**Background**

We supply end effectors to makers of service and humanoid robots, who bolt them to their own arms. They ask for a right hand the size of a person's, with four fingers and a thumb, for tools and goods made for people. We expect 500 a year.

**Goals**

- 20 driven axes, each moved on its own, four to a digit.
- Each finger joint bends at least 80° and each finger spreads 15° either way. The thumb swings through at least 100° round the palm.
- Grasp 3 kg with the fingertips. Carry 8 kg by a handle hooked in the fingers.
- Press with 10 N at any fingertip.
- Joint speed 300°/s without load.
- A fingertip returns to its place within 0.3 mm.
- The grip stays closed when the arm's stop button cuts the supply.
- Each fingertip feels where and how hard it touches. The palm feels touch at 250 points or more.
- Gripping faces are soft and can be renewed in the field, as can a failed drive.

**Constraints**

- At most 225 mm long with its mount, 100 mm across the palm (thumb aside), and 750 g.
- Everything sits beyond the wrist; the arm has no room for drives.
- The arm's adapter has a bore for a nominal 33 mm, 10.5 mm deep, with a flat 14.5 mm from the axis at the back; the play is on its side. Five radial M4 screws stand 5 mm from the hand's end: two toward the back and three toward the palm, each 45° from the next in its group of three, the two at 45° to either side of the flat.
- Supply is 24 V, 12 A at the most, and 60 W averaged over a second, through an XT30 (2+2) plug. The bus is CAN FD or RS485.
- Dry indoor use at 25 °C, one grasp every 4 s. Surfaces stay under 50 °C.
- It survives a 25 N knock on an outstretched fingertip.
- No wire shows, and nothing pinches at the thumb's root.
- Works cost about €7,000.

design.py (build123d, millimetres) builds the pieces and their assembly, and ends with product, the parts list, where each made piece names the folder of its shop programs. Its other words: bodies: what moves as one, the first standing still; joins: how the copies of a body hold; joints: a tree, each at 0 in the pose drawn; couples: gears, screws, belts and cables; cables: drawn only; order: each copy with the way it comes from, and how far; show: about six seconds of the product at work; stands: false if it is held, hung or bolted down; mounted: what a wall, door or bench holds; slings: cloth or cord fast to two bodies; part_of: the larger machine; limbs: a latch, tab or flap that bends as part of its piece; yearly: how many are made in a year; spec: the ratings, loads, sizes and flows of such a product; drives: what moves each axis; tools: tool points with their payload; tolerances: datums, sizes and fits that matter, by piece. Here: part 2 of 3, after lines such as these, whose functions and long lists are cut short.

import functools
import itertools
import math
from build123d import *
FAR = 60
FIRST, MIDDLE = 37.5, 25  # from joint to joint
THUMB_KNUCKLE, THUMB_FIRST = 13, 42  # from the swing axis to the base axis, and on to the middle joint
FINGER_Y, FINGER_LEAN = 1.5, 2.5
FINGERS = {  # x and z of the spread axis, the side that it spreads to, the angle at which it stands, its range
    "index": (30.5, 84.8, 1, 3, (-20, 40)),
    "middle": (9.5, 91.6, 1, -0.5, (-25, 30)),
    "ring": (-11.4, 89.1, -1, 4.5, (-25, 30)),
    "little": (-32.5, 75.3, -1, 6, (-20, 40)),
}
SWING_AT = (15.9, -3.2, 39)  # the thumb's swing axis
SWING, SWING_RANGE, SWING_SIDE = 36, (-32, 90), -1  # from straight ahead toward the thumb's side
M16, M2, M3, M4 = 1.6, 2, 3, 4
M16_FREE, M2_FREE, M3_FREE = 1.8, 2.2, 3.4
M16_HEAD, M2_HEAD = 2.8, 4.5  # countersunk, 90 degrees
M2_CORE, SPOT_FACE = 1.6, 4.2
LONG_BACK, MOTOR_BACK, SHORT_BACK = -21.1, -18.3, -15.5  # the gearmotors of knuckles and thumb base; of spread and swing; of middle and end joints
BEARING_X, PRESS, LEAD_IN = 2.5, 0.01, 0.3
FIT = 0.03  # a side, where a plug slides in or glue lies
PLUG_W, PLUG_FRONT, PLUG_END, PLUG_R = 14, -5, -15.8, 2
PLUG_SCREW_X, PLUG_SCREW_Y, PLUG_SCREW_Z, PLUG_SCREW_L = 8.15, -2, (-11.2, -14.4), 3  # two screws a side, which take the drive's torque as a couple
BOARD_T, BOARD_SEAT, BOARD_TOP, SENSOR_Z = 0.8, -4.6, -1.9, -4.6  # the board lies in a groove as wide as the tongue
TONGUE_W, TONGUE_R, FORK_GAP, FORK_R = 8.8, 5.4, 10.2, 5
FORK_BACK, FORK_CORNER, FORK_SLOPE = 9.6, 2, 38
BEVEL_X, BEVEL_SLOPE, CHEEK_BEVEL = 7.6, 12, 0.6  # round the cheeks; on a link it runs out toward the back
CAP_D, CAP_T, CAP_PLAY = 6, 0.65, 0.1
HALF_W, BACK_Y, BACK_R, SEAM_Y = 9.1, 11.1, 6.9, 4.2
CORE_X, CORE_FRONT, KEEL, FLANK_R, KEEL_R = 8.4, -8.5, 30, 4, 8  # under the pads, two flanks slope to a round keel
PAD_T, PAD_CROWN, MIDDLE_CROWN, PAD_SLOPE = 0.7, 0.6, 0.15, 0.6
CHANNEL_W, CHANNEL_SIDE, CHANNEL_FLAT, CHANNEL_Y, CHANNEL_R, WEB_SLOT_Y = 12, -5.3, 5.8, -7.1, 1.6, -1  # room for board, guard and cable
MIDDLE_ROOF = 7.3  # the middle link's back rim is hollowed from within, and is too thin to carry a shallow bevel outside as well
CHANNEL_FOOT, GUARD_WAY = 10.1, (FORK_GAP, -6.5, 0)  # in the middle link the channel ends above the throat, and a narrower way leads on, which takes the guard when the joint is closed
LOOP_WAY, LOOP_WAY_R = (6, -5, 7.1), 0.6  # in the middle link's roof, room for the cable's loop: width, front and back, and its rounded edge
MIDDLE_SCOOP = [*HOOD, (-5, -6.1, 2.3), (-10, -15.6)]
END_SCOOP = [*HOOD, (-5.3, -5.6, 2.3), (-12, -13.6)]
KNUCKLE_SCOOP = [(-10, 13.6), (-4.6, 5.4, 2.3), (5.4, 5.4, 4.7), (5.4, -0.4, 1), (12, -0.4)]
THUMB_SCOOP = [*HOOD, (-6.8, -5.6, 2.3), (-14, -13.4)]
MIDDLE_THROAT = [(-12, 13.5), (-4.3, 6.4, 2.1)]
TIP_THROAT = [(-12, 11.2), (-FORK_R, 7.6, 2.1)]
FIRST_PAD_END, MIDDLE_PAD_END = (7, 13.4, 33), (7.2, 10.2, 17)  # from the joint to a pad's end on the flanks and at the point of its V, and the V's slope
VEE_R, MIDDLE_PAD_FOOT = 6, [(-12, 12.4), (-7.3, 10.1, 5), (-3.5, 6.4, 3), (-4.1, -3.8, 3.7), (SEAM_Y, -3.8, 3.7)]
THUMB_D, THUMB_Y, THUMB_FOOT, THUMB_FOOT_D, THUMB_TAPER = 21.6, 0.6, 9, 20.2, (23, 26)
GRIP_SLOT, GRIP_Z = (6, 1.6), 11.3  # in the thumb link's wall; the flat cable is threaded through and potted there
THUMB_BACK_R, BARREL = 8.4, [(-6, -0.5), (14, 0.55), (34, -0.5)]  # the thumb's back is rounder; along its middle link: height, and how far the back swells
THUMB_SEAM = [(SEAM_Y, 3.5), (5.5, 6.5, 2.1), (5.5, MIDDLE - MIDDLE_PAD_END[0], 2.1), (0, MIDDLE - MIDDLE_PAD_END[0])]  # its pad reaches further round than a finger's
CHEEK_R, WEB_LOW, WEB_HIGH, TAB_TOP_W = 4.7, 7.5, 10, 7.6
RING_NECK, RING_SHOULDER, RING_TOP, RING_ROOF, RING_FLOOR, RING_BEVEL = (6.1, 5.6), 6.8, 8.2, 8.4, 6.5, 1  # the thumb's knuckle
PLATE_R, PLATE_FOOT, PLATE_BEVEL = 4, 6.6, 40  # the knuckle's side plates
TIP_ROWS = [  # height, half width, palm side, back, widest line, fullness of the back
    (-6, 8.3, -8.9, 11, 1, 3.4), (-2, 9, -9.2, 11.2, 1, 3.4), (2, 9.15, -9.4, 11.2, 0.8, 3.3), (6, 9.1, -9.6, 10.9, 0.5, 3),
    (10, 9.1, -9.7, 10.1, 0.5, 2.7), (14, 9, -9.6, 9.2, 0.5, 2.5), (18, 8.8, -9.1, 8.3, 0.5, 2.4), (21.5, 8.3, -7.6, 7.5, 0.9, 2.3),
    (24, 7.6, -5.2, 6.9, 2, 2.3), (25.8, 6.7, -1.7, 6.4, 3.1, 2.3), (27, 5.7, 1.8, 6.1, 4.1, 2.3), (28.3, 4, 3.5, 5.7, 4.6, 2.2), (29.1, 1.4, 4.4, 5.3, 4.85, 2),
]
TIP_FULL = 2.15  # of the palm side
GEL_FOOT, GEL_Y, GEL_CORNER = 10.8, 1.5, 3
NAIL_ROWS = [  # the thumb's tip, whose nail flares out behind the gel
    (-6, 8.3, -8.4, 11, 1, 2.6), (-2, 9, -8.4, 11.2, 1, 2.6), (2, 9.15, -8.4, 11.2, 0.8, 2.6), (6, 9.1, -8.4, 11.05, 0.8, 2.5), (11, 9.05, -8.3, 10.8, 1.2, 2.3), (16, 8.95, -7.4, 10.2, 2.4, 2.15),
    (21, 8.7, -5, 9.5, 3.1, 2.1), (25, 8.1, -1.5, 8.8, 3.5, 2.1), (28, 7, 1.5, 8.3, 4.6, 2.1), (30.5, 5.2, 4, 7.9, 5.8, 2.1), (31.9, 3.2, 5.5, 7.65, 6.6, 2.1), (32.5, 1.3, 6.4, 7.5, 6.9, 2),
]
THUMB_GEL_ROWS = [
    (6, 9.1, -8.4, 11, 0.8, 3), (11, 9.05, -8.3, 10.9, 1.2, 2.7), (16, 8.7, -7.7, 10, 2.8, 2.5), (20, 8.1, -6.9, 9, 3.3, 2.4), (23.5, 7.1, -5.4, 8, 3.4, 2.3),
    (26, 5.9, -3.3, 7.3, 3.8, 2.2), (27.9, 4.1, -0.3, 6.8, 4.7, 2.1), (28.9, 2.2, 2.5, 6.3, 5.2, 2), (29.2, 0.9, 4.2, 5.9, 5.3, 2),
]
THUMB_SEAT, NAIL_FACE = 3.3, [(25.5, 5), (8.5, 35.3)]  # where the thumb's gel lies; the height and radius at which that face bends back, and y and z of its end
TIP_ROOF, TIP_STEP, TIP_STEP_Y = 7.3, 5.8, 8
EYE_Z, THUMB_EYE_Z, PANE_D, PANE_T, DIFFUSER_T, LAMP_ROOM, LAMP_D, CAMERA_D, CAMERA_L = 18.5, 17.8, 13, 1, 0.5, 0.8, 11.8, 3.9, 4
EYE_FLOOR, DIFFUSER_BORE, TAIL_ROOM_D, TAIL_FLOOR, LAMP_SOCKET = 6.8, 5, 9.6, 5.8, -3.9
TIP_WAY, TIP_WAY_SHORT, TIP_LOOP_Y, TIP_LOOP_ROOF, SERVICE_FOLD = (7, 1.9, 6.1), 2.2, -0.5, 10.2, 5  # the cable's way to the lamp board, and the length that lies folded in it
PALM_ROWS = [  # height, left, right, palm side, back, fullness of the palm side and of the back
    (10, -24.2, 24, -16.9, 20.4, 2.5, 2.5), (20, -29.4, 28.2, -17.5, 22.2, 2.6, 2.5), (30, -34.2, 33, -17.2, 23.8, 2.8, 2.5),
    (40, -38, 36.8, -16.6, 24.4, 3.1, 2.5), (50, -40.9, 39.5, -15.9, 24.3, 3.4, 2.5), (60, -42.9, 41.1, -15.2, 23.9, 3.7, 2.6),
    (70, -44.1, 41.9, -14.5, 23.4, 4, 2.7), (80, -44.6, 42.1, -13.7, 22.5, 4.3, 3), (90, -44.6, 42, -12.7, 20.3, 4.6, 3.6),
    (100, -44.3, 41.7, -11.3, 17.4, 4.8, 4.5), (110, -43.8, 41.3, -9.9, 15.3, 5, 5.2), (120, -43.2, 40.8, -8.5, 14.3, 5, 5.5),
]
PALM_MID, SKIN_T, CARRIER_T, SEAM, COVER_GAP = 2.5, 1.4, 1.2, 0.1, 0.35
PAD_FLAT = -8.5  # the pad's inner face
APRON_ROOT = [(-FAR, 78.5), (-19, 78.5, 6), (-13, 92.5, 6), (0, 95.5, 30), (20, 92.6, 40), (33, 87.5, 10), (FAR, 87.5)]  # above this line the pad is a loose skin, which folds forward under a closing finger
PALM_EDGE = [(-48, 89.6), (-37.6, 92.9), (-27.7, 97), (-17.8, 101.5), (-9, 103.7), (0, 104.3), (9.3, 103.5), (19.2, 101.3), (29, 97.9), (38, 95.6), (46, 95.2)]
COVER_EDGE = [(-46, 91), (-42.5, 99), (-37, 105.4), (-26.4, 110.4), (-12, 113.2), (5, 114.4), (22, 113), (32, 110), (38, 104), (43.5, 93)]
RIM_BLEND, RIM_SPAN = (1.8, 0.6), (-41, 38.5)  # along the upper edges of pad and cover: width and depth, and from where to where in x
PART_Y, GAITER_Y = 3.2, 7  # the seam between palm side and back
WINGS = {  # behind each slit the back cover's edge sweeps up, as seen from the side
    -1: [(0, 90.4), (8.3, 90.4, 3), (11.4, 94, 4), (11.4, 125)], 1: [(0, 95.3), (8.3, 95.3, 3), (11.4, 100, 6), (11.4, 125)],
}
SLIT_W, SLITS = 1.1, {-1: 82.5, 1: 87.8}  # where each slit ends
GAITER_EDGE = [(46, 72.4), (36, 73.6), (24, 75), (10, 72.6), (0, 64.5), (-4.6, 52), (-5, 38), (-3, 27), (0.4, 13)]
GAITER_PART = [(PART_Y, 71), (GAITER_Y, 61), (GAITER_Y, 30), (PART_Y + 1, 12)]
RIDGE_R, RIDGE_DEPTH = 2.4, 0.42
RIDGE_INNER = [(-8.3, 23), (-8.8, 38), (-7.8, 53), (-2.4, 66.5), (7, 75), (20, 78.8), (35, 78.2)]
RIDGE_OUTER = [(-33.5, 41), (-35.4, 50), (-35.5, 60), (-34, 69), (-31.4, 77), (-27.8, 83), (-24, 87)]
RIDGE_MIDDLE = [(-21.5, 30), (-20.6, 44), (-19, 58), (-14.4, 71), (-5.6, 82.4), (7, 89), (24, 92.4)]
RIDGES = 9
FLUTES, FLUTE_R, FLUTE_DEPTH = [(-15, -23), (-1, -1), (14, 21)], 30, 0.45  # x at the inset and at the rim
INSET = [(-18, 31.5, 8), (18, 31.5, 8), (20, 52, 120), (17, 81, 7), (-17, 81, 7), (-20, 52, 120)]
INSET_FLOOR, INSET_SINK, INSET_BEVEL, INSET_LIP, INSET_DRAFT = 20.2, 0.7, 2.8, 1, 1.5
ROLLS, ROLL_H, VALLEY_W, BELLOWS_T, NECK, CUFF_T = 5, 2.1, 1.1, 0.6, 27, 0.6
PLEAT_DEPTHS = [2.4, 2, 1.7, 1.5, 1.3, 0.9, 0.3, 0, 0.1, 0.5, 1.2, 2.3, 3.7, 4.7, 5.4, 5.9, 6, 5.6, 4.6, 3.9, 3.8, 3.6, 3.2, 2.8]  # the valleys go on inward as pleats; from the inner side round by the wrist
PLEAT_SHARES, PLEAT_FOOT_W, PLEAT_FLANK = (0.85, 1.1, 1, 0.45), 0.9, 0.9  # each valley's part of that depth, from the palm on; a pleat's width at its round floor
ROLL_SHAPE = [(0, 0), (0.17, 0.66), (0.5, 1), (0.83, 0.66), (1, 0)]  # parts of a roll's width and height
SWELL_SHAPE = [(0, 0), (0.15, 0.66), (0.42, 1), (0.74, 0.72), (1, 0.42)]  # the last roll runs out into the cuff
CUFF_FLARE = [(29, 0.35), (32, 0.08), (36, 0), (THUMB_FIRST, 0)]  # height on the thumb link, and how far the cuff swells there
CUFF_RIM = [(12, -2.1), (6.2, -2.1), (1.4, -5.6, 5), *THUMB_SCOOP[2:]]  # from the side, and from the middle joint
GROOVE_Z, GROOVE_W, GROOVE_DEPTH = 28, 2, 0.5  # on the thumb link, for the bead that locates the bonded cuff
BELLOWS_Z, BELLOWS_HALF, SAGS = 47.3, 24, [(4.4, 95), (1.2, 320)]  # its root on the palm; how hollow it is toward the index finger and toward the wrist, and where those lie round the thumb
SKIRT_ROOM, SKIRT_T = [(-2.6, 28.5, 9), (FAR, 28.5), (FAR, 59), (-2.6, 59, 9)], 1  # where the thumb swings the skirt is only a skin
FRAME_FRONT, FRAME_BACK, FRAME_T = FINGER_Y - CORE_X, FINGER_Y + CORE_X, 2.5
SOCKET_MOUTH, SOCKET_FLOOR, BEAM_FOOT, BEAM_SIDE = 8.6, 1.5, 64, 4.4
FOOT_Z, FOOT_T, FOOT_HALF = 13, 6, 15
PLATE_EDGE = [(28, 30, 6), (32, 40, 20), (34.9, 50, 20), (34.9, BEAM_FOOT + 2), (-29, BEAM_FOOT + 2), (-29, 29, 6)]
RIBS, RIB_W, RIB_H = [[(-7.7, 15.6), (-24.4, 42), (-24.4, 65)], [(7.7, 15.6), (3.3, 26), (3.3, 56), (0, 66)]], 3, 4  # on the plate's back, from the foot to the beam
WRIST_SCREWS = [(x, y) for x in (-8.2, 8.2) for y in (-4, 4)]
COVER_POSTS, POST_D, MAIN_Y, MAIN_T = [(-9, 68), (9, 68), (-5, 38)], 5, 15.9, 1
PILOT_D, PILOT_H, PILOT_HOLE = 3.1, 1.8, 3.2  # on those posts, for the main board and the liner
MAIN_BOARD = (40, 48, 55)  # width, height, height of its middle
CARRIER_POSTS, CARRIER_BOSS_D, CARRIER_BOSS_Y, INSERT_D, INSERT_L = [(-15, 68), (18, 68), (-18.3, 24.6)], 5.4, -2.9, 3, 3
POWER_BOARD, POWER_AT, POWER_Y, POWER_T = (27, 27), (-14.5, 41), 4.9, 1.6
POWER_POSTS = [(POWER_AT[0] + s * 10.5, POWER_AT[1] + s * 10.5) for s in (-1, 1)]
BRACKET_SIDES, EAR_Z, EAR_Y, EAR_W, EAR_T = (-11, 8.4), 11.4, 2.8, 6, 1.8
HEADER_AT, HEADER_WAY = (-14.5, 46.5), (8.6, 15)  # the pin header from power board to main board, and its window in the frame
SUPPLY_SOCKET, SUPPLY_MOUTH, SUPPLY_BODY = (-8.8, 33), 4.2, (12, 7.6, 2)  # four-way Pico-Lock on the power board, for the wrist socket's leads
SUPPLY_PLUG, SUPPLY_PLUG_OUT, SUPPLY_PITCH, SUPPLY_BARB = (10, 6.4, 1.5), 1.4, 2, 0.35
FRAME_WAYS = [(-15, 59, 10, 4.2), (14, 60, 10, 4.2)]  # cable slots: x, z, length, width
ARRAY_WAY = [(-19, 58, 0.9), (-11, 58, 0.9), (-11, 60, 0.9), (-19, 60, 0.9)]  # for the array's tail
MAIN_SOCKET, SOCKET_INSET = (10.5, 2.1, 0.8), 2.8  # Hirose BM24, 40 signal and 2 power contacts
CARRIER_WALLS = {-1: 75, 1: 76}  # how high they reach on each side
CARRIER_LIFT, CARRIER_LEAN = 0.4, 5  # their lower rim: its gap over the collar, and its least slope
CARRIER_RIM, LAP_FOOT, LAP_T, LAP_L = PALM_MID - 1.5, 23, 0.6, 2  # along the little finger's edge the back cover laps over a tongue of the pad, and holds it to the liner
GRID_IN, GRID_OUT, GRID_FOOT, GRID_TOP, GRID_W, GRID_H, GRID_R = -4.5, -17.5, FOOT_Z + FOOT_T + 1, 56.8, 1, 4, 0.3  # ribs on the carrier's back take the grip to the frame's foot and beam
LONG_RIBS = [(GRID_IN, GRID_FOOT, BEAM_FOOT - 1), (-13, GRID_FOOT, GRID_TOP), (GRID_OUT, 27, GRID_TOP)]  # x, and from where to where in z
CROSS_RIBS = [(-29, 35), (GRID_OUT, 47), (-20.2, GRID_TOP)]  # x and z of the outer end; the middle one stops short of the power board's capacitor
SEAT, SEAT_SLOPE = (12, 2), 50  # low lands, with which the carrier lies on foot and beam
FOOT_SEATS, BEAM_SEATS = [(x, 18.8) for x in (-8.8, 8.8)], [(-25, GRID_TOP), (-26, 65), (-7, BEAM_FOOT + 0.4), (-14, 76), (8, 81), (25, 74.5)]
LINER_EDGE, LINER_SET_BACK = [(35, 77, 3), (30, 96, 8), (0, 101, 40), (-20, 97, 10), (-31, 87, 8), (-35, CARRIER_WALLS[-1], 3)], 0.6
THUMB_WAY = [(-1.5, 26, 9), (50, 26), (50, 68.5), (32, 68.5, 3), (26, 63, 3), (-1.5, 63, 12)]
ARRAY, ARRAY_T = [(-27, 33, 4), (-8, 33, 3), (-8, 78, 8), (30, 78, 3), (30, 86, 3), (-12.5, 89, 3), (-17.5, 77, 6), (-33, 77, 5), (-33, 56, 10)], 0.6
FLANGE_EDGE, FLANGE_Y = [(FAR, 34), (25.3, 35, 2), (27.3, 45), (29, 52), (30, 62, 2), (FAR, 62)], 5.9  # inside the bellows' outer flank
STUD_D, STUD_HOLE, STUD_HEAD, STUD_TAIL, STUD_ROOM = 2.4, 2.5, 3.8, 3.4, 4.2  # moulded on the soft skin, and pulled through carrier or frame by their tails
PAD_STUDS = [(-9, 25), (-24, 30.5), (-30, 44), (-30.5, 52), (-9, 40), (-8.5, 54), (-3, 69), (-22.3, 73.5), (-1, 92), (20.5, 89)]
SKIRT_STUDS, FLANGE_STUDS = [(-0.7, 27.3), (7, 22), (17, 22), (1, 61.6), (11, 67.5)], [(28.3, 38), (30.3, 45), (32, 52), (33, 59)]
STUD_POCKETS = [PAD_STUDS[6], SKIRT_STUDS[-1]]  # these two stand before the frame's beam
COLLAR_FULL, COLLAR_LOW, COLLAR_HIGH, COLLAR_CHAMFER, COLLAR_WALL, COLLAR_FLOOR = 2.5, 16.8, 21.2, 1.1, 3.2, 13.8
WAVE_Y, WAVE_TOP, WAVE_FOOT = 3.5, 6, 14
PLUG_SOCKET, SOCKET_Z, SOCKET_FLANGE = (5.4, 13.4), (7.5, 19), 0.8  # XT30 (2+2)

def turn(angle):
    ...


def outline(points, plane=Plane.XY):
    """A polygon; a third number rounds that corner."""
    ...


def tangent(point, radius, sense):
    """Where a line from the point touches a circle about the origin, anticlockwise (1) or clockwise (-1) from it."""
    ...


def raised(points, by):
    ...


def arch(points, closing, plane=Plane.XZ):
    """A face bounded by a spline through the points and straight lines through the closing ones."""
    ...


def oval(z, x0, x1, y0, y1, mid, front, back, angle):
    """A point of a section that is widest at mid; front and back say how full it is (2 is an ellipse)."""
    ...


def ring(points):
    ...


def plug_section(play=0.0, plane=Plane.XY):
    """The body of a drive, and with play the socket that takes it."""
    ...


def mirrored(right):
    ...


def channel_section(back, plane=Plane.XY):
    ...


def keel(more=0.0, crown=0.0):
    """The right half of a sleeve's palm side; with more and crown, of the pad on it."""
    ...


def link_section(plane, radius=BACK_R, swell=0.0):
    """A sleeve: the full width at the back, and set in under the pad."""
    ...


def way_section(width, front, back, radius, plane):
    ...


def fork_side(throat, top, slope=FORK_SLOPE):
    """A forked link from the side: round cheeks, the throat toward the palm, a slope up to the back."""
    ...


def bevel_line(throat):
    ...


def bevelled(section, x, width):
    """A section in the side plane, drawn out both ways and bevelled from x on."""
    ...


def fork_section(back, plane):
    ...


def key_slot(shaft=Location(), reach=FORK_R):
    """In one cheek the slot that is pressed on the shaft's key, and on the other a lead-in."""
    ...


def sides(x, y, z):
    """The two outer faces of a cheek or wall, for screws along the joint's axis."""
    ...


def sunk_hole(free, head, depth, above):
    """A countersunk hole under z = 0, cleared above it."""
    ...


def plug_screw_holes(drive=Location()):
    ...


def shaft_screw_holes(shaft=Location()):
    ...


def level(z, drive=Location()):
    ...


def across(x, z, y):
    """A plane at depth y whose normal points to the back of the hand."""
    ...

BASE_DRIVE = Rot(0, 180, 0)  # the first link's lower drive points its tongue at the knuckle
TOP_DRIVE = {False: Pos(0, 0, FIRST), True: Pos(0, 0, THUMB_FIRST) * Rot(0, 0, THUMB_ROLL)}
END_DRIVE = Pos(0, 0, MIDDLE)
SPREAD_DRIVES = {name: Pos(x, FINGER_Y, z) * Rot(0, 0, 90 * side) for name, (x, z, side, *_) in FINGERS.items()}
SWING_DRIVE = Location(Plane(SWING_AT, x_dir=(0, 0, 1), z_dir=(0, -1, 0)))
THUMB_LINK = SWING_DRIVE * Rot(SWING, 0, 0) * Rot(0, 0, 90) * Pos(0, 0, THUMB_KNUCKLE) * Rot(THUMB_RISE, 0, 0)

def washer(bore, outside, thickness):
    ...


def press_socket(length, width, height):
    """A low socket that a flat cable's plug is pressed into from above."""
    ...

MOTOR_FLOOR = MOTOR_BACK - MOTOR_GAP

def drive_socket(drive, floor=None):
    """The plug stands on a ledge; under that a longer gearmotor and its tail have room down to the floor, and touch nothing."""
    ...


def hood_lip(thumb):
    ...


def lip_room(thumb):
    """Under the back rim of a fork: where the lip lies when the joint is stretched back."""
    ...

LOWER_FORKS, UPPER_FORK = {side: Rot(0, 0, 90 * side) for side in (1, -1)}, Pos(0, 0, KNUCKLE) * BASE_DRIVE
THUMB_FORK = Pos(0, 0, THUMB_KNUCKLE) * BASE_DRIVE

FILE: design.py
def make_thumb_knuckle():
    """A cardan ring: two forks that cross and are joined at their four corners. It is so short that it swings clear inside the bellows."""
    top = (CORE_X, RING_TOP - THUMB_KNUCKLE)
    with BuildSketch() as side:
        add(outline(raised(mirrored([(CORE_X, -FAR), top, tangent(top, CHEEK_R, 1)]), THUMB_KNUCKLE)))
        with Locations((0, THUMB_KNUCKLE)):
            Circle(CHEEK_R)
    with BuildPart() as knuckle:
        with BuildSketch(Plane.XZ):
            add(outline(mirrored([tangent(RING_NECK, FORK_R, -1), (*RING_NECK, CHANNEL_R), (CORE_X, RING_SHOULDER), (CORE_X, FAR)])))
            Circle(FORK_R)
        extrude(amount=FAR, both=True)
        add(bevelled(Plane.YZ * side.sketch, CORE_X - RING_BEVEL, RING_BEVEL), mode=Mode.INTERSECT)
        for low, high, plane in ((-FAR, RING_ROOF, Plane.YZ), (RING_FLOOR, FAR, Plane.XZ)):
            extrude(way_section(FORK_GAP, low, high, CHANNEL_R, plane), amount=FAR, both=True, mode=Mode.SUBTRACT)
        for shaft, reach in ((LOWER_FORKS[SWING_SIDE], FORK_R), (THUMB_FORK, CHEEK_R)):
            add([key_slot(shaft, reach), *shaft_screw_holes(shaft)], mode=Mode.SUBTRACT)
    return knuckle.part


def make_knuckle_plate():
    with BuildPart() as plate:
        with BuildSketch():
            with BuildLine():
                FilletPolyline((0, PLATE_R), (-PLATE_FOOT, PLATE_R), (-PLATE_FOOT, -PLATE_R), (0, -PLATE_R), radius=1)
                ThreePointArc((0, -PLATE_R), (PLATE_R, 0), (0, PLATE_R))
            make_face()
        extrude(amount=CAP_T, taper=PLATE_BEVEL)
    return plate.part


def make_first_link():
    with BuildPart() as link:
        extrude(link_section(level(-1)), amount=FIRST + 2, dir=(0, 0, 1))
        extrude(outline(KNUCKLE_SCOOP + raised(MIDDLE_SCOOP, FIRST), Plane.YZ), amount=FAR, both=True, mode=Mode.INTERSECT)
        add(TOP_DRIVE[False] * hood_lip(False))
        add([drive_socket(BASE_DRIVE, -FIRST - PLUG_END), drive_socket(TOP_DRIVE[False])], mode=Mode.SUBTRACT)
        add(plug_screw_holes(BASE_DRIVE) + plug_screw_holes(TOP_DRIVE[False]), mode=Mode.SUBTRACT)
    return link.part


def cuff_groove(r, play=0.0):
    low, high = GROOVE_Z + play, GROOVE_Z + GROOVE_W - play
    return [(r, low), (r - GROOVE_DEPTH, low), (r - GROOVE_DEPTH, high), (r, high)]


def under_thumb_rim(rim):
    return outline([(-14, -FAR), (14, -FAR), (14, rim[0][1]), *rim], Plane(TOP_DRIVE[True] * Plane.YZ.location))


def thumb_profile():
    """The thumb link as it is turned: radius and height, from the foot to the cuff's groove."""
    return [(THUMB_FOOT_D / 2, THUMB_FOOT), (THUMB_FOOT_D / 2, THUMB_TAPER[0]), (THUMB_D / 2, THUMB_TAPER[1]), *cuff_groove(THUMB_D / 2)]


def make_thumb_link():
    """Round, for the bellows' cuff; its two sockets are turned against each other, which rolls the thumb."""
    top, axis, r, (high, low) = TOP_DRIVE[True], Pos(0, THUMB_Y, 0), THUMB_D / 2, PLUG_SCREW_Z
    with BuildPart() as link:
        revolve(outline([(0, THUMB_FOOT), *thumb_profile(), (r, THUMB_FIRST), (0, THUMB_FIRST)], Plane(axis * Rot(90, 0, 0))), Axis(axis.position, (0, 0, 1)))
        extrude(under_thumb_rim(THUMB_SCOOP), amount=FAR, both=True, mode=Mode.INTERSECT)
        add(top * hood_lip(True) & Pos(0, THUMB_Y, THUMB_FIRST) * Solid.make_cylinder(r - 0.3, FAR, level(-FAR / 2)))
        add([drive_socket(BASE_DRIVE, -THUMB_FIRST - PLUG_END), drive_socket(top)], mode=Mode.SUBTRACT)
        with BuildSketch(*sides(PLUG_SCREW_X, 0, 0)):  # the flats for the lower screws let the thumb swing close to the palm
            Rectangle(SPOT_FACE - 2 * low, FAR)
        extrude(amount=r, mode=Mode.SUBTRACT)
        with BuildSketch(*[top * face for face in sides(PLUG_SCREW_X, PLUG_SCREW_Y, (high + low) / 2)]):
            SlotCenterToCenter(high - low, SPOT_FACE)
        extrude(amount=r, mode=Mode.SUBTRACT)
        add(plug_screw_holes(BASE_DRIVE) + plug_screw_holes(top), mode=Mode.SUBTRACT)
        with BuildSketch(across(0, GRIP_Z, CHANNEL_SIDE)):
            SlotOverall(*GRIP_SLOT)
        extrude(amount=-r, mode=Mode.SUBTRACT)
    return link.part


def middle_link_body(sleeve, thumb):
    with BuildPart() as link:
        add(sleeve)
        extrude(fork_side(MIDDLE_THROAT, raised(END_SCOOP, MIDDLE)), amount=FAR, both=True, mode=Mode.INTERSECT)
        add(bevelled(bevel_line(MIDDLE_THROAT), BEVEL_X, 2), mode=Mode.INTERSECT)
        add(END_DRIVE * hood_lip(thumb))
        add(lip_room(thumb), mode=Mode.SUBTRACT)
        extrude(plug_section(FIT, level(PLUG_END, END_DRIVE)), amount=FAR, mode=Mode.SUBTRACT)
        extrude(fork_section(FORK_BACK, level(MIDDLE_ROOF)), amount=FAR, dir=(0, 0, -1), mode=Mode.SUBTRACT)
        for way in (channel_section(0, level(CHANNEL_FOOT)), *(way_section(*size, CHANNEL_R, Plane.XY) for size in (GUARD_WAY, LOOP_WAY))):
            extrude(way, amount=MIDDLE, dir=(0, 0, 1), mode=Mode.SUBTRACT)
        fillet(link.edges().sort_by_distance((0, LOOP_WAY[2], MIDDLE_ROOF))[0], LOOP_WAY_R)
        add([key_slot(), *shaft_screw_holes(), *plug_screw_holes(END_DRIVE)], mode=Mode.SUBTRACT)
    return link.part


def make_middle_link():
    with BuildPart() as sleeve:
        extrude(link_section(level(-FORK_R - 1)), amount=MIDDLE + FORK_R + 1, dir=(0, 0, 1))
    return middle_link_body(sleeve.part, False)


def make_thumb_middle_link():
    """Its back is barrelled, and its pad's recess reaches further round."""
    with BuildPart() as sleeve:
        loft([link_section(level(z), THUMB_BACK_R, swell) for z, swell in BARREL])
        for side in (1, -1):
            extrude(outline([(0, THUMB_SEAM[0][1]), *THUMB_SEAM], Plane.YZ.offset(side * CORE_X)), amount=HALF_W, dir=(side, 0, 0), mode=Mode.SUBTRACT)
    return middle_link_body(sleeve.part, True)


def pad_end(point, slope):
    """What is cut off a pad toward the joint at z = 0: a round V as seen from the palm, whose face slopes away outward."""
    c, s = turn(slope)
    low = -point - VEE_R * (1 / c - 1)
    with BuildPart() as cut:
        vee = outline(mirrored([(0, low, VEE_R), (2 * HALF_W, low + 2 * HALF_W * s / c)]), Plane.XZ.offset(PAD_T + PAD_CROWN - CORE_FRONT))
        extrude(vee, amount=HALF_W, dir=(0, 1, PAD_SLOPE), both=True)
    return cut.part


def link_pad(edge, crown, ends):
    """A soft pad that wraps the palm side of a sleeve, crowned along its length; edge is its outline from the side."""
    foot, top = min(p[1] for p in edge), edge[-1][1]
    section = lambda more, swell, z: outline(mirrored([*keel(more, swell), (CORE_X + more, SEAM_Y + 0.5), (CORE_X + more / 2, SEAM_Y + 3)]), level(z))
    with BuildPart() as pad:
        loft([section(PAD_T, swell, z) for swell, z in ((0, foot - 1), (crown, (foot + top) / 2), (0, top + 1))])
        extrude(section(FIT, 0, 0), amount=FAR, both=True, mode=Mode.SUBTRACT)
        extrude(outline([(y - FIT, *rest) for y, *rest in edge] + [(-12, top)], Plane.YZ), amount=FAR, both=True, mode=Mode.INTERSECT)
        add(ends, mode=Mode.SUBTRACT)
    return pad.part


def make_first_pad():
    flanks, *vee = FIRST_PAD_END
    return link_pad([(-12, flanks), (SEAM_Y, flanks), (SEAM_Y, FIRST - flanks)], PAD_CROWN, [drive * pad_end(*vee) for drive in (BASE_DRIVE, TOP_DRIVE[False])])


def make_middle_pad():
    flanks, *vee = MIDDLE_PAD_END
    return link_pad([*MIDDLE_PAD_FOOT, (SEAM_Y, MIDDLE - flanks)], MIDDLE_CROWN, END_DRIVE * pad_end(*vee))


def make_thumb_pad():
    return link_pad(MIDDLE_PAD_FOOT + THUMB_SEAM, MIDDLE_CROWN, END_DRIVE * pad_end(*MIDDLE_PAD_END[1:]))


# ---------------------------------------------------------------- fingertips
EYE = {False: Pos(0, 0, EYE_Z), True: Pos(0, THUMB_SEAT - GEL_Y, THUMB_EYE_Z)}  # the optics in a finger's tip and in the thumb's


def tip_form(rows):
    return Solid.make_loft([ring([oval(z, -half, half, y0, y1, mid, TIP_FULL, back, 90 + 15 * k) for k in range(24)]) for z, half, y0, y1, mid, back in rows])

def gel_side(thumb, play):
    """All that lies before the gel's seat, from the side."""
    seat, (bend, end) = THUMB_SEAT if thumb else GEL_Y, NAIL_FACE
    face = [(seat, *bend), end, (end[0], FAR)] if thumb else [(seat, FAR)]
    return outline([(-FAR, GEL_FOOT + play), (seat - play, GEL_FOOT + play, GEL_CORNER - play), *[(y - play, *rest) for y, *rest in face], (-FAR, FAR)], Plane.YZ)


def tip_body(thumb):
    """Fork, back and nail in one; the camera looks out of it toward the palm side."""
    _, set_back, eye = EYE[thumb].position
    with BuildPart() as tip:
        add(tip_form(NAIL_ROWS if thumb else TIP_ROWS))
        extrude(fork_side(TIP_THROAT, [(12, FAR), (-12, FAR)]), amount=FAR, both=True, mode=Mode.INTERSECT)
        add(bevelled(bevel_line(TIP_THROAT), BEVEL_X, 2), mode=Mode.INTERSECT)
        extrude(gel_side(thumb, 0), amount=FAR, both=True, mode=Mode.SUBTRACT)
        add(lip_room(thumb), mode=Mode.SUBTRACT)
        for back, roof in ((FORK_BACK, TIP_STEP), (TIP_STEP_Y, TIP_ROOF)):
            extrude(fork_section(back, level(roof)), amount=FAR, dir=(0, 0, -1), mode=Mode.SUBTRACT)
        add(key_slot(), mode=Mode.SUBTRACT)
        for face in sides(CORE_X, 0, 0):
            with BuildSketch(face):
                Circle(CAP_D / 2 + CAP_PLAY)
            extrude(amount=2, mode=Mode.SUBTRACT)
        add(shaft_screw_holes(), mode=Mode.SUBTRACT)
        for d, floor in EYE_SEATS.values():
            with BuildSketch(across(0, eye, floor + set_back)):
                Circle(d / 2)
            extrude(amount=-FAR, mode=Mode.SUBTRACT)
        width, front, back = TIP_WAY
        for y, roof in ((TIP_LOOP_Y, TIP_LOOP_ROOF), (front + set_back, eye - TIP_WAY_SHORT)):
            extrude(way_section(width, y, back + set_back, 2.05, level(TIP_ROOF)), amount=roof - TIP_ROOF, dir=(0, 0, 1), mode=Mode.SUBTRACT)
    return tip.part


LAMP_Y = GEL_Y + PANE_T + DIFFUSER_T + LAMP_ROOM
EYE_SEATS = {"window": (PANE_D + 0.2, GEL_Y + PANE_T + DIFFUSER_T), "lamp board": (LAMP_D + 0.2, LAMP_Y + BOARD_T), "camera's tail": (TAIL_ROOM_D, TAIL_FLOOR), "camera": (CAMERA_D + 0.1, EYE_FLOOR)}


def tip_gel(thumb):
    with BuildPart() as gel:
        add(tip_form(THUMB_GEL_ROWS if thumb else TIP_ROWS))
        extrude(gel_side(thumb, FIT), amount=FAR, both=True, mode=Mode.INTERSECT)
    return gel.part


def make_fingertip():
    return tip_body(False)


def make_thumb_tip():
    return tip_body(True)


def make_finger_gel():
    return tip_gel(False)


def make_thumb_gel():
    return tip_gel(True)


def make_tip_window():
    return washer(0, PANE_D, PANE_T)


def make_diffuser():
    return washer(DIFFUSER_BORE, PANE_D, DIFFUSER_T)


def make_lamp_board():
    return washer(CAMERA_D + 0.1, LAMP_D, BOARD_T)


def make_camera():
    with BuildPart() as camera:
        add(washer(0, CAMERA_D, CAMERA_L))
        chamfer(camera.edges().sort_by(Axis.Z)[-1], 0.6)
    return camera.part


def make_pivot_cap():
    with BuildPart() as cap:
        with BuildSketch():
            Circle(CAP_D / 2)
        extrude(amount=CAP_T, taper=10)
    return cap.part


# ---------------------------------------------------------------- palm
def palm_row(z, wall=0.0):
    """The skin's section at any height, set in by wall."""
    k = min(max(int((z - PALM_ROWS[0][0]) // 10), 1), len(PALM_ROWS) - 3)
    near = PALM_ROWS[k - 1:k + 3]
    weight = lambda row, at: math.prod((at - other[0]) / (row[0] - other[0]) for other in near if other is not row)
    value = lambda i, at: sum(row[i] * weight(row, at) for row in near)
    edges = [value(i, z) + wall * way * math.hypot(1, value(i, z + 0.5) - value(i, z - 0.5)) for i, way in ((1, 1), (2, -1), (3, 1), (4, -1))]
    return (z, *edges, PALM_MID, value(5, z), value(6, z))


@functools.cache
def palm_form(wall=0.0):
    return Solid.make_loft([ring([oval(*palm_row(row[0], wall), 90 + 7.5 * k) for k in range(48)]) for row in PALM_ROWS])


def skin_y(x, z, side):
    """Depth of the skin on the palm side (-1) or the back (1)."""
    _, x0, x1, y0, y1, mid, front, back = palm_row(z)
    full, depth = (back, y1 - mid) if side > 0 else (front, y0 - mid)
    return mid + depth * (1 - abs((2 * x - x0 - x1) / (x1 - x0)) ** full) ** (1 / full)


def furrow(points, side, radius, depth, ends=(True, True)):
    """A round furrow in the skin along the points (x, z), which fades out at its ends."""
    line, path = Edge.make_spline([Vector(x, 0, z) for x, z in points]), []
    for k in range(13):
        x, _, z = line @ (k / 12)
        y = skin_y(x, z, side)
        normal = Vector(skin_y(x - 0.1, z, side) - skin_y(x + 0.1, z, side), 0.2, skin_y(x, z - 0.1, side) - skin_y(x, z + 0.1, side)).normalized() * side
        fade = min([1] + [0.34 * steps - 0.3 for steps, fades in zip((k, 12 - k), ends) if fades])
        path.append(Vector(x, y, z) + normal * (radius - depth * fade))
    path = Edge.make_spline(path)
    return Solid.make_loft([Wire.make_circle(radius, Plane(path @ (k / 12), x_dir=(path % (k / 12)).cross(Vector(0, side, 0)).cross(path % (k / 12)), z_dir=path % (k / 12))) for k in range(13)])


def rim_blend(points, side):
    """What rounds off the skin's upper edge along the points (x, z); it fades out at the flanks."""
    line, (width, depth), sections = Edge.make_spline([Vector(x, 0, z) for x, z in points]), RIM_BLEND, []
    places = [k / 32 for k in range(33) if RIM_SPAN[0] < (line @ (k / 32)).X < RIM_SPAN[1]]
    for k, t in enumerate(places):
        rim, inward = line @ t, (line % t).cross(Vector(0, -1, 0))
        on_skin = lambda at: at + Vector(0, skin_y(at.X, at.Z, side), 0)
        along, lift = (on_skin(rim + inward * width) - on_skin(rim)) / width, max(1 - min(k, len(places) - 1 - k) / 2, 0) * (depth + 0.3)
        at = lambda u, v: on_skin(rim) + along * u + Vector(0, side * (v + lift), 0)
        corners = [at(width, 0.2), at(width, 1), at(-0.6, 1), at(-0.6, -2 * depth)]
        sections.append(Wire([*(Edge.make_line(a, b) for a, b in itertools.pairwise(corners)), Edge.make_bezier(corners[-1], at(0, -depth / 2), corners[0])]))
    return Solid.make_loft(sections)


def ridge_lines():
    half = RIDGES // 2
    blend = lambda a, b, t: [(p[0] + (q[0] - p[0]) * t, p[1] + (q[1] - p[1]) * t) for p, q in zip(a, b)]
    return [blend(RIDGE_INNER, RIDGE_MIDDLE, k / half) for k in range(half)] + [blend(RIDGE_MIDDLE, RIDGE_OUTER, k / half) for k in range(half + 1)]


def wave(y):
    """Height of the collar's rim."""
    t = min(max((WAVE_FOOT - abs(y - WAVE_Y)) / (WAVE_FOOT - WAVE_TOP), 0), 1)
    return COLLAR_LOW + (COLLAR_HIGH - COLLAR_LOW) * t * t * (3 - 2 * t)


def under_wave(gap):
    """All that lies under the collar's rim, from the side."""
    with BuildSketch() as sketch:
        with BuildLine():
            ends = []
            for side in (-1, 1):
                top, foot = (WAVE_Y + side * WAVE_TOP, COLLAR_HIGH + gap), (WAVE_Y + side * WAVE_FOOT, COLLAR_LOW + gap)
                third = (foot[0] - top[0]) / 3
                Bezier(top, (top[0] + third, top[1]), (foot[0] - third, foot[1]), foot)
                Polyline(foot, (side * FAR, foot[1]), (side * FAR, 0), (0, 0))
                ends.append(top)
            Line(*ends)
        make_face()
    return Plane.YZ * sketch.sketch


@functools.cache
def cover_side(gap):
    """All that lies behind the seam between the palm side and the back."""
    with BuildPart() as room:
        for side in (-1, 1):
            low = GAITER_PART if side > 0 else [(PART_Y, 12)]
            seam = [(PART_Y, 2 * FAR + 5), *low, (low[-1][0], 0)]
            extrude(outline([(y + gap, z) for y, z in seam] + [(FAR, 0), (FAR, 2 * FAR + 5)], Plane.YZ), amount=FAR, dir=(side, 0, 0))
    return room.part


def slits():
    """In the seam at each side; the soft lips part there as the outer finger spreads."""
    with BuildPart() as cuts:
        for side, end in SLITS.items():
            with BuildSketch(Plane.YZ):
                with Locations((PART_Y, end + FAR / 2)):
                    SlotOverall(FAR, SLIT_W, rotation=90)
            extrude(amount=side * FAR)
    return cuts.part


def gaiter_front(gap):
    return arch([(x - gap, z + gap) for x, z in GAITER_EDGE], [(2 * FAR, GAITER_EDGE[-1][1]), (2 * FAR, GAITER_EDGE[0][1] + gap)])


@functools.cache
def pad_room(wall=SKIN_T, flat=PAD_FLAT):
    with BuildPart() as room:
        add(palm_form(wall))
        split(bisect_by=across(0, 0, flat), keep=Keep.TOP)
    return room.part


def above_root():
    return outline([*APRON_ROOT, (FAR, 3 * FAR), (-FAR, 3 * FAR)], Plane.XZ)


def apron_room(wall=SKIN_T):
    with BuildPart() as room:
        extrude(above_root(), amount=FAR, dir=(0, -1, 0))
        add(palm_form(wall), mode=Mode.INTERSECT)
    return room.part


@functools.cache
def soft_skin():
    """The palm side of the hand, solid, before pad and bellows are parted."""
    with BuildPart() as skin:
        add(palm_form())
        add(cover_side(-SEAM / 2), mode=Mode.SUBTRACT)
        extrude(under_wave(SEAM), amount=FAR, both=True, mode=Mode.SUBTRACT)
        extrude(arch(PALM_EDGE, [(PALM_EDGE[-1][0], 0), (PALM_EDGE[0][0], 0)]), amount=FAR, both=True, mode=Mode.INTERSECT)
    return skin.part


def studs(places, y, wall):
    """The foot of each lies on the wall's front at y, and its square shoulder on the back."""
    shank, head = STUD_D / 2, STUD_HEAD / 2
    with BuildPart() as stud:
        revolve(outline([(0, -1), (head, -1), (head, 0), (shank, 0), (shank, wall), (head, wall), (head, wall + 0.3), (shank - 0.4, wall + 1.5),
                         (shank - 0.5, wall + STUD_TAIL), (0, wall + STUD_TAIL)], Plane.XZ), Axis.Z)
    return [Location(across(x, z, y)) * stud.part for x, z in places]


def lap_room(play):
    """Under the lap of the back cover: the pad's tongue, and with play the rebate that takes it."""
    end, low, high = PART_Y + LAP_L + play, LAP_FOOT - play, CARRIER_WALLS[-1] + play
    with BuildPart() as room:
        extrude(outline([(PALM_MID, low), (end, low), (end, high), (PALM_MID, high)], Plane.YZ), amount=FAR, dir=(-1, 0, 0))
        add(palm_form(LAP_T + SEAM - play), mode=Mode.INTERSECT)
    return room.part


def make_palm_pad():
    with BuildPart() as tongue:
        add(lap_room(0))
        add(palm_form(SKIN_T - SEAM), mode=Mode.SUBTRACT)
    with BuildPart() as pad:
        add(soft_skin())
        extrude(gaiter_front(SEAM / 2), amount=FAR, both=True, mode=Mode.SUBTRACT)
        add(pad_room() + apron_room(), mode=Mode.SUBTRACT)
        extrude(offset(outline(ARRAY, Plane.XZ.offset(-PAD_FLAT)), 0.2, mode=Mode.PRIVATE), amount=ARRAY_T, dir=(0, -1, 0), mode=Mode.SUBTRACT)
        add(slits(), mode=Mode.SUBTRACT)
        add([furrow(line, -1, RIDGE_R, RIDGE_DEPTH) for line in ridge_lines()], mode=Mode.SUBTRACT)
        add(rim_blend(PALM_EDGE, -1), mode=Mode.SUBTRACT)
        add([tongue.part, *studs(PAD_STUDS, PAD_FLAT, CARRIER_T)])
    return pad.part


STATIONS = range(180, 540, 15)  # round the bellows, from its inner side


def bellows_base(a):
    c, s, _ = oval(0, -1, 1, -1, 1, 0, 2.15, 2.15, a)
    return oval(*palm_row(BELLOWS_Z + BELLOWS_HALF * s, -0.25), -55 + 42.2 * c + 6.8 * c * c - 1.5 * s - 3 * c * s)


def on_thumb(a, r=THUMB_D / 2 + CUFF_T, z=NECK):
    return (THUMB_LINK * Pos(-r * turn(a)[0], THUMB_Y - r * turn(a)[1], z)).position


def bellows_ring(t, shift, lift, crest=0.0, fold=0.0):
    """A ring at the part t of the way from palm to cuff, moved on by shift, out by lift and by a part of a roll's height, and in by a part of a pleat's depth."""
    def spine(a, at):
        along = on_thumb(a) - bellows_base(a)
        around = (bellows_base(a + 1) - bellows_base(a - 1)) * (1 - at) + (on_thumb(a + 1) - on_thumb(a - 1)) * at
        sag = math.sin(math.pi * at**0.85) * sum(depth * turn((a - where) / 2)[0] ** 6 for depth, where in SAGS)
        return bellows_base(a) + along * at - around.cross(along).normalized() * sag

    def point(a, depth):
        along, around = spine(a, t + 0.02) - spine(a, max(t - 0.02, 0)), spine(a + 1, t) - spine(a - 1, t)
        height = ROLL_H * min((on_thumb(a) - bellows_base(a)).length / 34, 1)
        inward = along.cross(spine(a + 45, t) - spine(a - 45, t)).normalized()
        return spine(a, t) + along.normalized() * shift + around.cross(along).normalized() * (lift + crest * height) + inward * fold * depth

    return ring([point(a, depth) for a, depth in zip(STATIONS, PLEAT_DEPTHS)])


def root_ring():
    """Inside the palm, where the bellows' throat ends."""
    return ring([Vector(18, -1, BELLOWS_Z - 1) + Vector(15, 4, 0) * turn(a)[0] + Vector(0, 0, 19) * turn(a)[1] for a in STATIONS])


def pleat(k, wall, before, after):
    """The bands between two rolls: a flank, the round floor, and the other flank."""
    half, share = PLEAT_FOOT_W / 2 + wall, PLEAT_SHARES[k - 1]
    floor = [bellows_ring(k / ROLLS, side * half, -wall, fold=share * (PLEAT_FLANK if side else 1)) for side in (-1, 0, 1)]
    return [[before, floor[0]], floor, [floor[-1], after]]


def rolls(wall):
    """The rings of the bellows' face, band by band from the palm to the cuff's end; with wall, of a face so far inside it."""
    bands, side = [], VALLEY_W / 2 + wall
    for k in range(ROLLS):
        first, last, shape = side if k else wall, *((side, ROLL_SHAPE) if k < ROLLS - 1 else (wall, SWELL_SHAPE))
        roll = [bellows_ring((k + u) / ROLLS, first * (1 - u) - last * u, -wall, crest) for u, crest in shape]
        bands += [*pleat(k, wall, bands[-1][-1], roll[0]), roll] if k else [roll]
    cuff = [(THUMB_D / 2 - 0.8, NECK + 1)] if wall else [(THUMB_D / 2 + CUFF_T + swell, z) for z, swell in CUFF_FLARE]
    return bands + [[bands[-1][-1], *(ring([on_thumb(a, *at) for a in STATIONS]) for at in cuff)]]


def closed(bands, *ends):
    return Solid(Shell([*map(Face, ends), *(face for band in bands for face in Shell.make_loft(band).faces())]))


def make_thumb_bellows():
    """A skirt on the palm, whose outer flank has a flange for the frame; five thin rolls with a pleat between each two; and a bonded cuff that covers the thumb link up to its scoop."""
    outer, inner = rolls(0), rolls(BELLOWS_T)
    foot = [outer[0][0], bellows_ring(0, -0.9, -0.6), bellows_ring(0, 0, -0.8), inner[0][0]]
    throat = [root_ring(), bellows_ring(0, 0, -0.5), ring([on_thumb(a, THUMB_D, THUMB_FIRST) for a in STATIONS])]
    bore = THUMB_D / 2 + FIT
    with BuildPart() as cuff:
        revolve(outline([(0, NECK - 1.5), (bore, NECK - 1.5), *cuff_groove(bore, 0.2), (bore, THUMB_FIRST + 1), (0, THUMB_FIRST + 1)], Plane.XZ), Axis.Z)
    with BuildPart() as beyond_rim:
        with Locations((0, THUMB_Y, THUMB_FIRST)):
            Cylinder(THUMB_D / 2 + 2, 2 * (THUMB_FIRST - GROOVE_Z - GROOVE_W))
        extrude(under_thumb_rim(CUFF_RIM), amount=FAR, both=True, mode=Mode.SUBTRACT)
    with BuildPart() as room:
        add(pad_room())
        extrude(outline(FLANGE_EDGE, Plane.XZ.offset(-FLANGE_Y)), amount=FAR, dir=(0, 1, 0), mode=Mode.SUBTRACT)
    with BuildPart() as swing_room:
        extrude(outline(SKIRT_ROOM, Plane.XZ.offset(-FLANGE_Y + 0.2)), amount=FAR, dir=(0, -1, 0))
        add(palm_form(SKIRT_T), mode=Mode.INTERSECT)
    with BuildPart() as bellows:
        add(soft_skin())
        extrude(gaiter_front(-SEAM / 2), amount=FAR, both=True, mode=Mode.INTERSECT)
        for cut in (room.part, swing_room.part, closed(itertools.pairwise(throat), throat[0], throat[-1])):
            add(cut, mode=Mode.SUBTRACT)
        add(closed([*outer, *inner, *itertools.pairwise(foot)], outer[-1][-1], inner[-1][-1]))
        add(THUMB_LINK * Pos(0, THUMB_Y, 0) * cuff.part, mode=Mode.SUBTRACT)
        add(THUMB_LINK * beyond_rim.part, mode=Mode.SUBTRACT)
        add(studs(SKIRT_STUDS, PAD_FLAT, CARRIER_T) + studs(FLANGE_STUDS, FRAME_BACK - FRAME_T, FRAME_T))
    return bellows.part


def under_carrier():
    """All that lies under the carrier's lower rim, from the side; over the wave's flat top it leans, for the mould."""
    start, top = WAVE_Y - WAVE_TOP, COLLAR_HIGH + CARRIER_LIFT
    rise = (PALM_MID - start) * math.tan(math.radians(CARRIER_LEAN))
    return under_wave(CARRIER_LIFT) + outline([(start, top), (start, 0), (PALM_MID, 0), (PALM_MID, top + rise)], Plane.YZ)


def carrier_grid():
    """The ribs, with draft and with rounded crossings and roots, on a foot that lies within the carrier's wall."""
    back = Plane.XZ.offset(-PAD_FLAT - CARRIER_T)
    with BuildSketch() as plan:
        for start, end in [((x, low), (x, high)) for x, low, high in LONG_RIBS] + [((x, z), (GRID_IN, z)) for x, z in CROSS_RIBS]:
            SlotCenterPoint((Vector(start) + Vector(end)) / 2, end, GRID_W)
        offset(amount=2 * GRID_R)
        foot = plan.sketch
        offset(amount=-2 * GRID_R)
    with BuildPart() as grid:
        extrude(back * plan.sketch, amount=GRID_H, dir=(0, 1, 0))
        draft(grid.faces().filter_by(Plane.XZ, reverse=True), back.reverse(), 0.5)
        roots = grid.faces().sort_by(Axis.Y)[0]
        extrude(back * foot, amount=GRID_R, dir=(0, -1, 0))
        fillet([edge for edge in grid.edges() if roots.is_inside(edge @ 0.5)], GRID_R)
    return grid.part


def make_palm_carrier():
    """A tray that bears the tactile array and the pad, and is screwed on from the back; its walls back the pad's flanks up to where the outer knuckles swing out."""
    outside = SKIN_T + 0.05
    with BuildPart() as carrier:
        add(pad_room(outside, PAD_FLAT + FIT))
        split(bisect_by=across(0, 0, CARRIER_RIM), keep=Keep.BOTTOM)
        extrude(above_root(), amount=FAR, both=True, mode=Mode.SUBTRACT)
        extrude(under_carrier(), amount=FAR, both=True, mode=Mode.SUBTRACT)
        add(pad_room(outside + CARRIER_T, PAD_FLAT + CARRIER_T), mode=Mode.SUBTRACT)
        for side, top in CARRIER_WALLS.items():
            extrude(outline([(side * 31, top + 14), (side * 34.5, top), (side * FAR, top), (side * FAR, 2 * FAR), (side * 31, 2 * FAR)], Plane.XZ), amount=FAR, both=True, mode=Mode.SUBTRACT)
        for room in (THUMB_WAY, ARRAY_WAY):
            extrude(outline(room, Plane.XZ), amount=FAR, both=True, mode=Mode.SUBTRACT)
        with Locations(*[across(x, z, PAD_FLAT + CARRIER_T) for x, z in PAD_STUDS + SKIRT_STUDS]):
            Hole(STUD_HOLE / 2, CARRIER_T)
        with BuildSketch(*[across(x, z, CARRIER_BOSS_Y) for x, z in CARRIER_POSTS]):
            Circle(CARRIER_BOSS_D / 2 - 0.1)
            Circle((INSERT_D - 6 * PRESS) / 2, mode=Mode.SUBTRACT)
        extrude(amount=PAD_FLAT + CARRIER_T - CARRIER_BOSS_Y, taper=-0.5)
        add(carrier_grid())
        for places, start, slope in ((FOOT_SEATS, PAD_FLAT + FIT, 1), (BEAM_SEATS, PAD_FLAT + CARRIER_T, SEAT_SLOPE)):
            with BuildSketch(*[across(x, z, start) for x, z in places]):
                SlotOverall(*SEAT)
            extrude(amount=FRAME_FRONT - FIT - start, taper=slope)
    return carrier.part


def make_tactile_array():
    with BuildPart() as array:
        extrude(outline(ARRAY, Plane.XZ.offset(-PAD_FLAT)), amount=ARRAY_T - FIT, dir=(0, -1, 0))
        with Locations(*[across(x, z, PAD_FLAT) for x, z in PAD_STUDS]):
            Hole(STUD_ROOM / 2, ARRAY_T)
    return array.part


def inset_outline(grow, y):
    with BuildSketch() as sketch:
        add(outline(INSET))
        offset(amount=grow)
    return Plane.XZ.offset(-y) * sketch.sketch


def inset_recess(more=0.0):
    with BuildPart() as recess:
        loft([inset_outline(SEAM + more + up * math.tan(math.radians(INSET_DRAFT)), INSET_FLOOR + up) for up in (0, 5)])
    return recess.part


def inset_bevel():
    """The skin slopes down to the inset all round."""
    edge = inset_outline(0, 0).face().outer_wire()
    places = [(edge @ (k / 60), (edge % (k / 60)).cross(Vector(0, 1, 0))) for k in range(60)]
    places = [(at, out if out.dot(at - edge.center()) > 0 else -out) for at, out in places]
    around = lambda part, y=None: ring([p + Vector(0, y or skin_y(p.X, p.Z, 1) - INSET_SINK * (1 - part), 0) for at, out in places for p in [at + out * INSET_BEVEL * part]])
    return Solid.make_loft([around(-0.3, INSET_FLOOR + 0.1), around(-0.1), around(1.3), around(1.3, FAR)], ruled=True)


def make_back_cover():
    """Soft, moulded over the liner: its wings and the rim behind the knuckles stand free of the liner and give way to the fingers."""
    with BuildPart() as room:
        add(palm_form(SKIN_T))
        add(inset_recess(INSET_LIP), mode=Mode.SUBTRACT)
    with BuildPart() as cover:
        add(palm_form())
        add(cover_side(SEAM / 2), mode=Mode.INTERSECT)
        extrude(under_wave(COVER_GAP), amount=FAR, both=True, mode=Mode.SUBTRACT)
        extrude(arch(COVER_EDGE, [(FAR, COVER_EDGE[-1][1]), (FAR, 0), (-FAR, 0), (-FAR, COVER_EDGE[0][1])]), amount=FAR, both=True, mode=Mode.INTERSECT)
        for side, edge in WINGS.items():
            extrude(outline([*edge, (0, edge[-1][1])], Plane.YZ), amount=FAR, dir=(side, 0, 0), mode=Mode.SUBTRACT)
        for low, high in FLUTES:
            add(furrow([(low, 83), ((low + high) / 2, 100), (high, 118)], 1, FLUTE_R, FLUTE_DEPTH, (True, False)), mode=Mode.SUBTRACT)
        add([room.part, slits(), inset_recess()], mode=Mode.SUBTRACT)
        for cut in (lap_room(SEAM), inset_bevel(), rim_blend(COVER_EDGE, 1)):
            add(cut, mode=Mode.SUBTRACT)
    return cover.part

def make_back_liner():
    """The hard shell under the back cover; its posts clamp the main board to the frame."""
    floor = INSET_FLOOR - CARRIER_T
    with BuildPart() as room:
        add(palm_form(SKIN_T + CARRIER_T))
        extrude(inset_outline(INSET_LIP + 1, floor), amount=FAR, dir=(0, 1, 0), taper=-INSET_DRAFT, mode=Mode.SUBTRACT)
    with BuildPart() as liner:
        add(palm_form(SKIN_T))
        add(cover_side(LINER_SET_BACK), mode=Mode.INTERSECT)
        extrude(under_wave(LINER_SET_BACK), amount=FAR, both=True, mode=Mode.SUBTRACT)
        extrude(outline([(-FAR, 0), (FAR, 0), (FAR, LINER_EDGE[0][1]), *LINER_EDGE, (-FAR, LINER_EDGE[-1][1])], Plane.XZ), amount=FAR, both=True, mode=Mode.INTERSECT)
        add([room.part, inset_recess(INSET_LIP)], mode=Mode.SUBTRACT)
        for x, z in COVER_POSTS:
            with BuildSketch(across(x, z, MAIN_Y + MAIN_T)):
                Circle(POST_D / 2)
            extrude(amount=floor - MAIN_Y - MAIN_T, taper=-3)
            add(Location(across(x, z, INSET_FLOOR)) * sunk_hole(M2_FREE, M2_HEAD, 5, 1), mode=Mode.SUBTRACT)
            with Locations(across(x, z, MAIN_Y + MAIN_T).reverse()):
                Hole(PILOT_HOLE / 2 + 0.05, PILOT_H - MAIN_T + 0.2)
    return liner.part


def make_back_inset():
    with BuildPart() as inset:
        extrude(inset_outline(0.01, INSET_FLOOR + FIT), amount=6, dir=(0, 1, 0), taper=INSET_DRAFT)
        add(palm_form(INSET_SINK), mode=Mode.INTERSECT)
    return inset.part


def beam_outline():
    """The stepped beam that holds the four spread drives, from the front."""
    (xi, zi), (xm, zm), (xr, zr), (xl, zl) = [(x, z - SOCKET_MOUTH) for x, z, *_ in FINGERS.values()]
    floor, step = zl + SOCKET_MOUTH + MOTOR_BACK - SOCKET_FLOOR, 1.2 - CHANNEL_Y
    return [(xi + BEAM_SIDE, BEAM_FOOT), (xi + BEAM_SIDE, zi), (xm + step, zi, 2), (xm + step, zm), ((xm + xr) / 2, zm), ((xm + xr) / 2, zr, 2), (xr - step, zr), (xr - step, zl, 2),
            (xl - BEAM_SIDE, zl), (xl - BEAM_SIDE, floor), (xr - step - 1.5, floor), (xr - step - 1.5, BEAM_FOOT, 3.1)]


def bracket_section(play, plane):
    low, high = BRACKET_SIDES
    return outline([(x * (CORE_X + play), -y - play * math.copysign(1, y), 2 + play) for x, y in ((1, low), (1, high), (-1, high), (-1, low))], plane)


BRACKET_FACE = SWING_AT[1] - (FRAME_BACK - FRAME_T)  # where the bracket's ears bear on the frame, in the drive's z
EARS = [SWING_DRIVE * Pos(side * EAR_Z, EAR_Y, BRACKET_FACE + EAR_T) for side in (1, -1)]


def make_palm_frame():
    plate = FRAME_BACK - FRAME_T
    with BuildPart() as frame:
        top = FOOT_Z + FOOT_T
        extrude(outline([(-FOOT_HALF, top), (FOOT_HALF, top), *PLATE_EDGE], Plane.XZ.offset(-plate)), amount=FRAME_T, dir=(0, 1, 0))
        extrude(outline(beam_outline(), Plane.XZ.offset(-FRAME_FRONT)), amount=FRAME_BACK - FRAME_FRONT, dir=(0, 1, 0))
        with BuildSketch(level(FOOT_Z)):
            with Locations((0, FINGER_Y)):
                RectangleRounded(2 * FOOT_HALF, 2 * CORE_X, 2)
        extrude(amount=FOOT_T)
        with BuildSketch(Plane.XZ.offset(-FRAME_BACK)):
            for rib in RIBS:
                for a, b in zip(rib, rib[1:]):
                    SlotCenterPoint(((a[0] + b[0]) / 2, (a[1] + b[1]) / 2), b, RIB_W)
        extrude(amount=RIB_H, dir=(0, 1, 0))
        posts = [(*at, FRAME_BACK, MAIN_Y) for at in COVER_POSTS] + [(*CARRIER_POSTS[-1], plate, CARRIER_BOSS_Y)] + [(*at, plate, POWER_Y) for at in POWER_POSTS]
        posts += [(ear.position.X, ear.position.Z, FRAME_BACK, FRAME_BACK + 1) for ear in EARS]
        for x, z, start, end in posts:
            with BuildSketch(across(x, z, start)):
                Circle(POST_D / 2)
            extrude(amount=end - start)
        with Locations(*[across(x, z, MAIN_Y) for x, z in COVER_POSTS]):
            Cylinder(PILOT_D / 2, PILOT_H, align=(Align.CENTER, Align.CENTER, Align.MIN))
        with Locations(*[across(x, z, FRAME_FRONT).reverse() for x, z in CARRIER_POSTS]):
            CounterBoreHole(M2_FREE / 2, CARRIER_BOSS_D / 2 + 0.1, CARRIER_BOSS_Y - FRAME_FRONT, FRAME_BACK - FRAME_FRONT)
        with Locations(*[across(x, z, FRAME_BACK) for x, z in FLANGE_STUDS]):
            Hole(STUD_HOLE / 2, FRAME_T)
        with Locations(*[across(x, z, FRAME_FRONT).reverse() for x, z in STUD_POCKETS]):
            Hole(STUD_ROOM / 2, STUD_TAIL)
        with BuildSketch(across(*HEADER_AT, plate)):
            RectangleRounded(*HEADER_WAY, 2.1)
        extrude(amount=FRAME_T, mode=Mode.SUBTRACT)
        add([drive_socket(drive, MOTOR_FLOOR) for drive in SPREAD_DRIVES.values()], mode=Mode.SUBTRACT)
        add([hole for drive in SPREAD_DRIVES.values() for hole in plug_screw_holes(drive)], mode=Mode.SUBTRACT)
        extrude(bracket_section(0.05, level(BRACKET_FACE, SWING_DRIVE)), amount=FRAME_T, dir=(0, 1, 0), mode=Mode.SUBTRACT)
        for x, z, length, width in FRAME_WAYS:
            with BuildSketch(across(x, z, plate)):
                SlotOverall(length, width)
            extrude(amount=FRAME_T, mode=Mode.SUBTRACT)
        with BuildSketch(level(FOOT_Z)):
            RectangleRounded(PLUG_SOCKET[0] + 1, 2 * plate, 2.1)
        extrude(amount=FOOT_T, mode=Mode.SUBTRACT)
        for at, d, depth in frame_threads():
            with BuildSketch(at):
                Circle(d / 2)
            extrude(amount=-depth, mode=Mode.SUBTRACT)
    return frame.part


def frame_threads():
    """Each tapped hole of the frame: its mouth, size and depth."""
    return ([(Plane((x, y, FOOT_Z), z_dir=(0, 0, -1)), M3, FOOT_T) for x, y in WRIST_SCREWS]
            + [(across(x, z, MAIN_Y + PILOT_H), M2, 6 + PILOT_H) for x, z in COVER_POSTS]
            + [(across(x, z, POWER_Y).reverse(), M2, FRAME_BACK - POWER_Y) for x, z in POWER_POSTS]
            + [(across(ear.position.X, ear.position.Z, FRAME_BACK - FRAME_T).reverse(), M2, FRAME_T + 1) for ear in EARS])


def make_thumb_bracket():
    """Holds the swing drive in the frame's window; drawn about that drive."""
    with BuildPart() as bracket:
        extrude(bracket_section(0, level(-SOCKET_MOUTH)), amount=-SOCKET_MOUTH - MOTOR_BACK, dir=(0, 0, -1))
        with BuildSketch(level(BRACKET_FACE)):
            with Locations((0, EAR_Y)):
                SlotCenterToCenter(2 * EAR_Z, EAR_W)
                with GridLocations(2 * EAR_Z, 0, 2, 1):
                    Circle(M2_FREE / 2, mode=Mode.SUBTRACT)
        extrude(amount=EAR_T)
        add(drive_socket(Location(), MOTOR_FLOOR), mode=Mode.SUBTRACT)
        add(plug_screw_holes(), mode=Mode.SUBTRACT)
    return bracket.part


def plain_board(size, thickness, holes, d):
    with BuildPart() as board:
        with BuildSketch():
            RectangleRounded(*size, 3)
            with Locations(*holes):
                Circle(d / 2, mode=Mode.SUBTRACT)
        extrude(amount=thickness)
    return board.part


MAIN_HOLES = [(-x, z - MAIN_BOARD[2]) for x, z in COVER_POSTS]
POWER_HOLES = [(x - POWER_AT[0], z - POWER_AT[1]) for x, z in POWER_POSTS]


def make_main_board():
    return plain_board(MAIN_BOARD[:2], MAIN_T, MAIN_HOLES, PILOT_HOLE)


def make_power_board():
    return plain_board(POWER_BOARD, POWER_T, POWER_HOLES, M2_FREE)


def make_main_socket():
    return press_socket(*MAIN_SOCKET)


def supply_plug_outline(play):
    """From above, with the socket's mouth at y = 0; a barb on each side latches it."""
    (width, length, _), deep = SUPPLY_PLUG, SUPPLY_PLUG[1] - SUPPLY_PLUG_OUT
    right = [(width / 2, deep - length), (width / 2, 1.5), (width / 2 + SUPPLY_BARB, 1.5), (width / 2, 3), (width / 2, deep)]
    return offset(outline(mirrored(right)), play, kind=Kind.INTERSECTION, mode=Mode.PRIVATE)


def make_supply_socket():
    with BuildPart() as socket:
        Box(*SUPPLY_BODY, align=(Align.CENTER, Align.MIN, Align.MIN))
        extrude(level(SUPPLY_BODY[2] / 2) * supply_plug_outline(FIT), amount=SUPPLY_PLUG[2] / 2 + FIT, both=True, mode=Mode.SUBTRACT)
    return socket.part
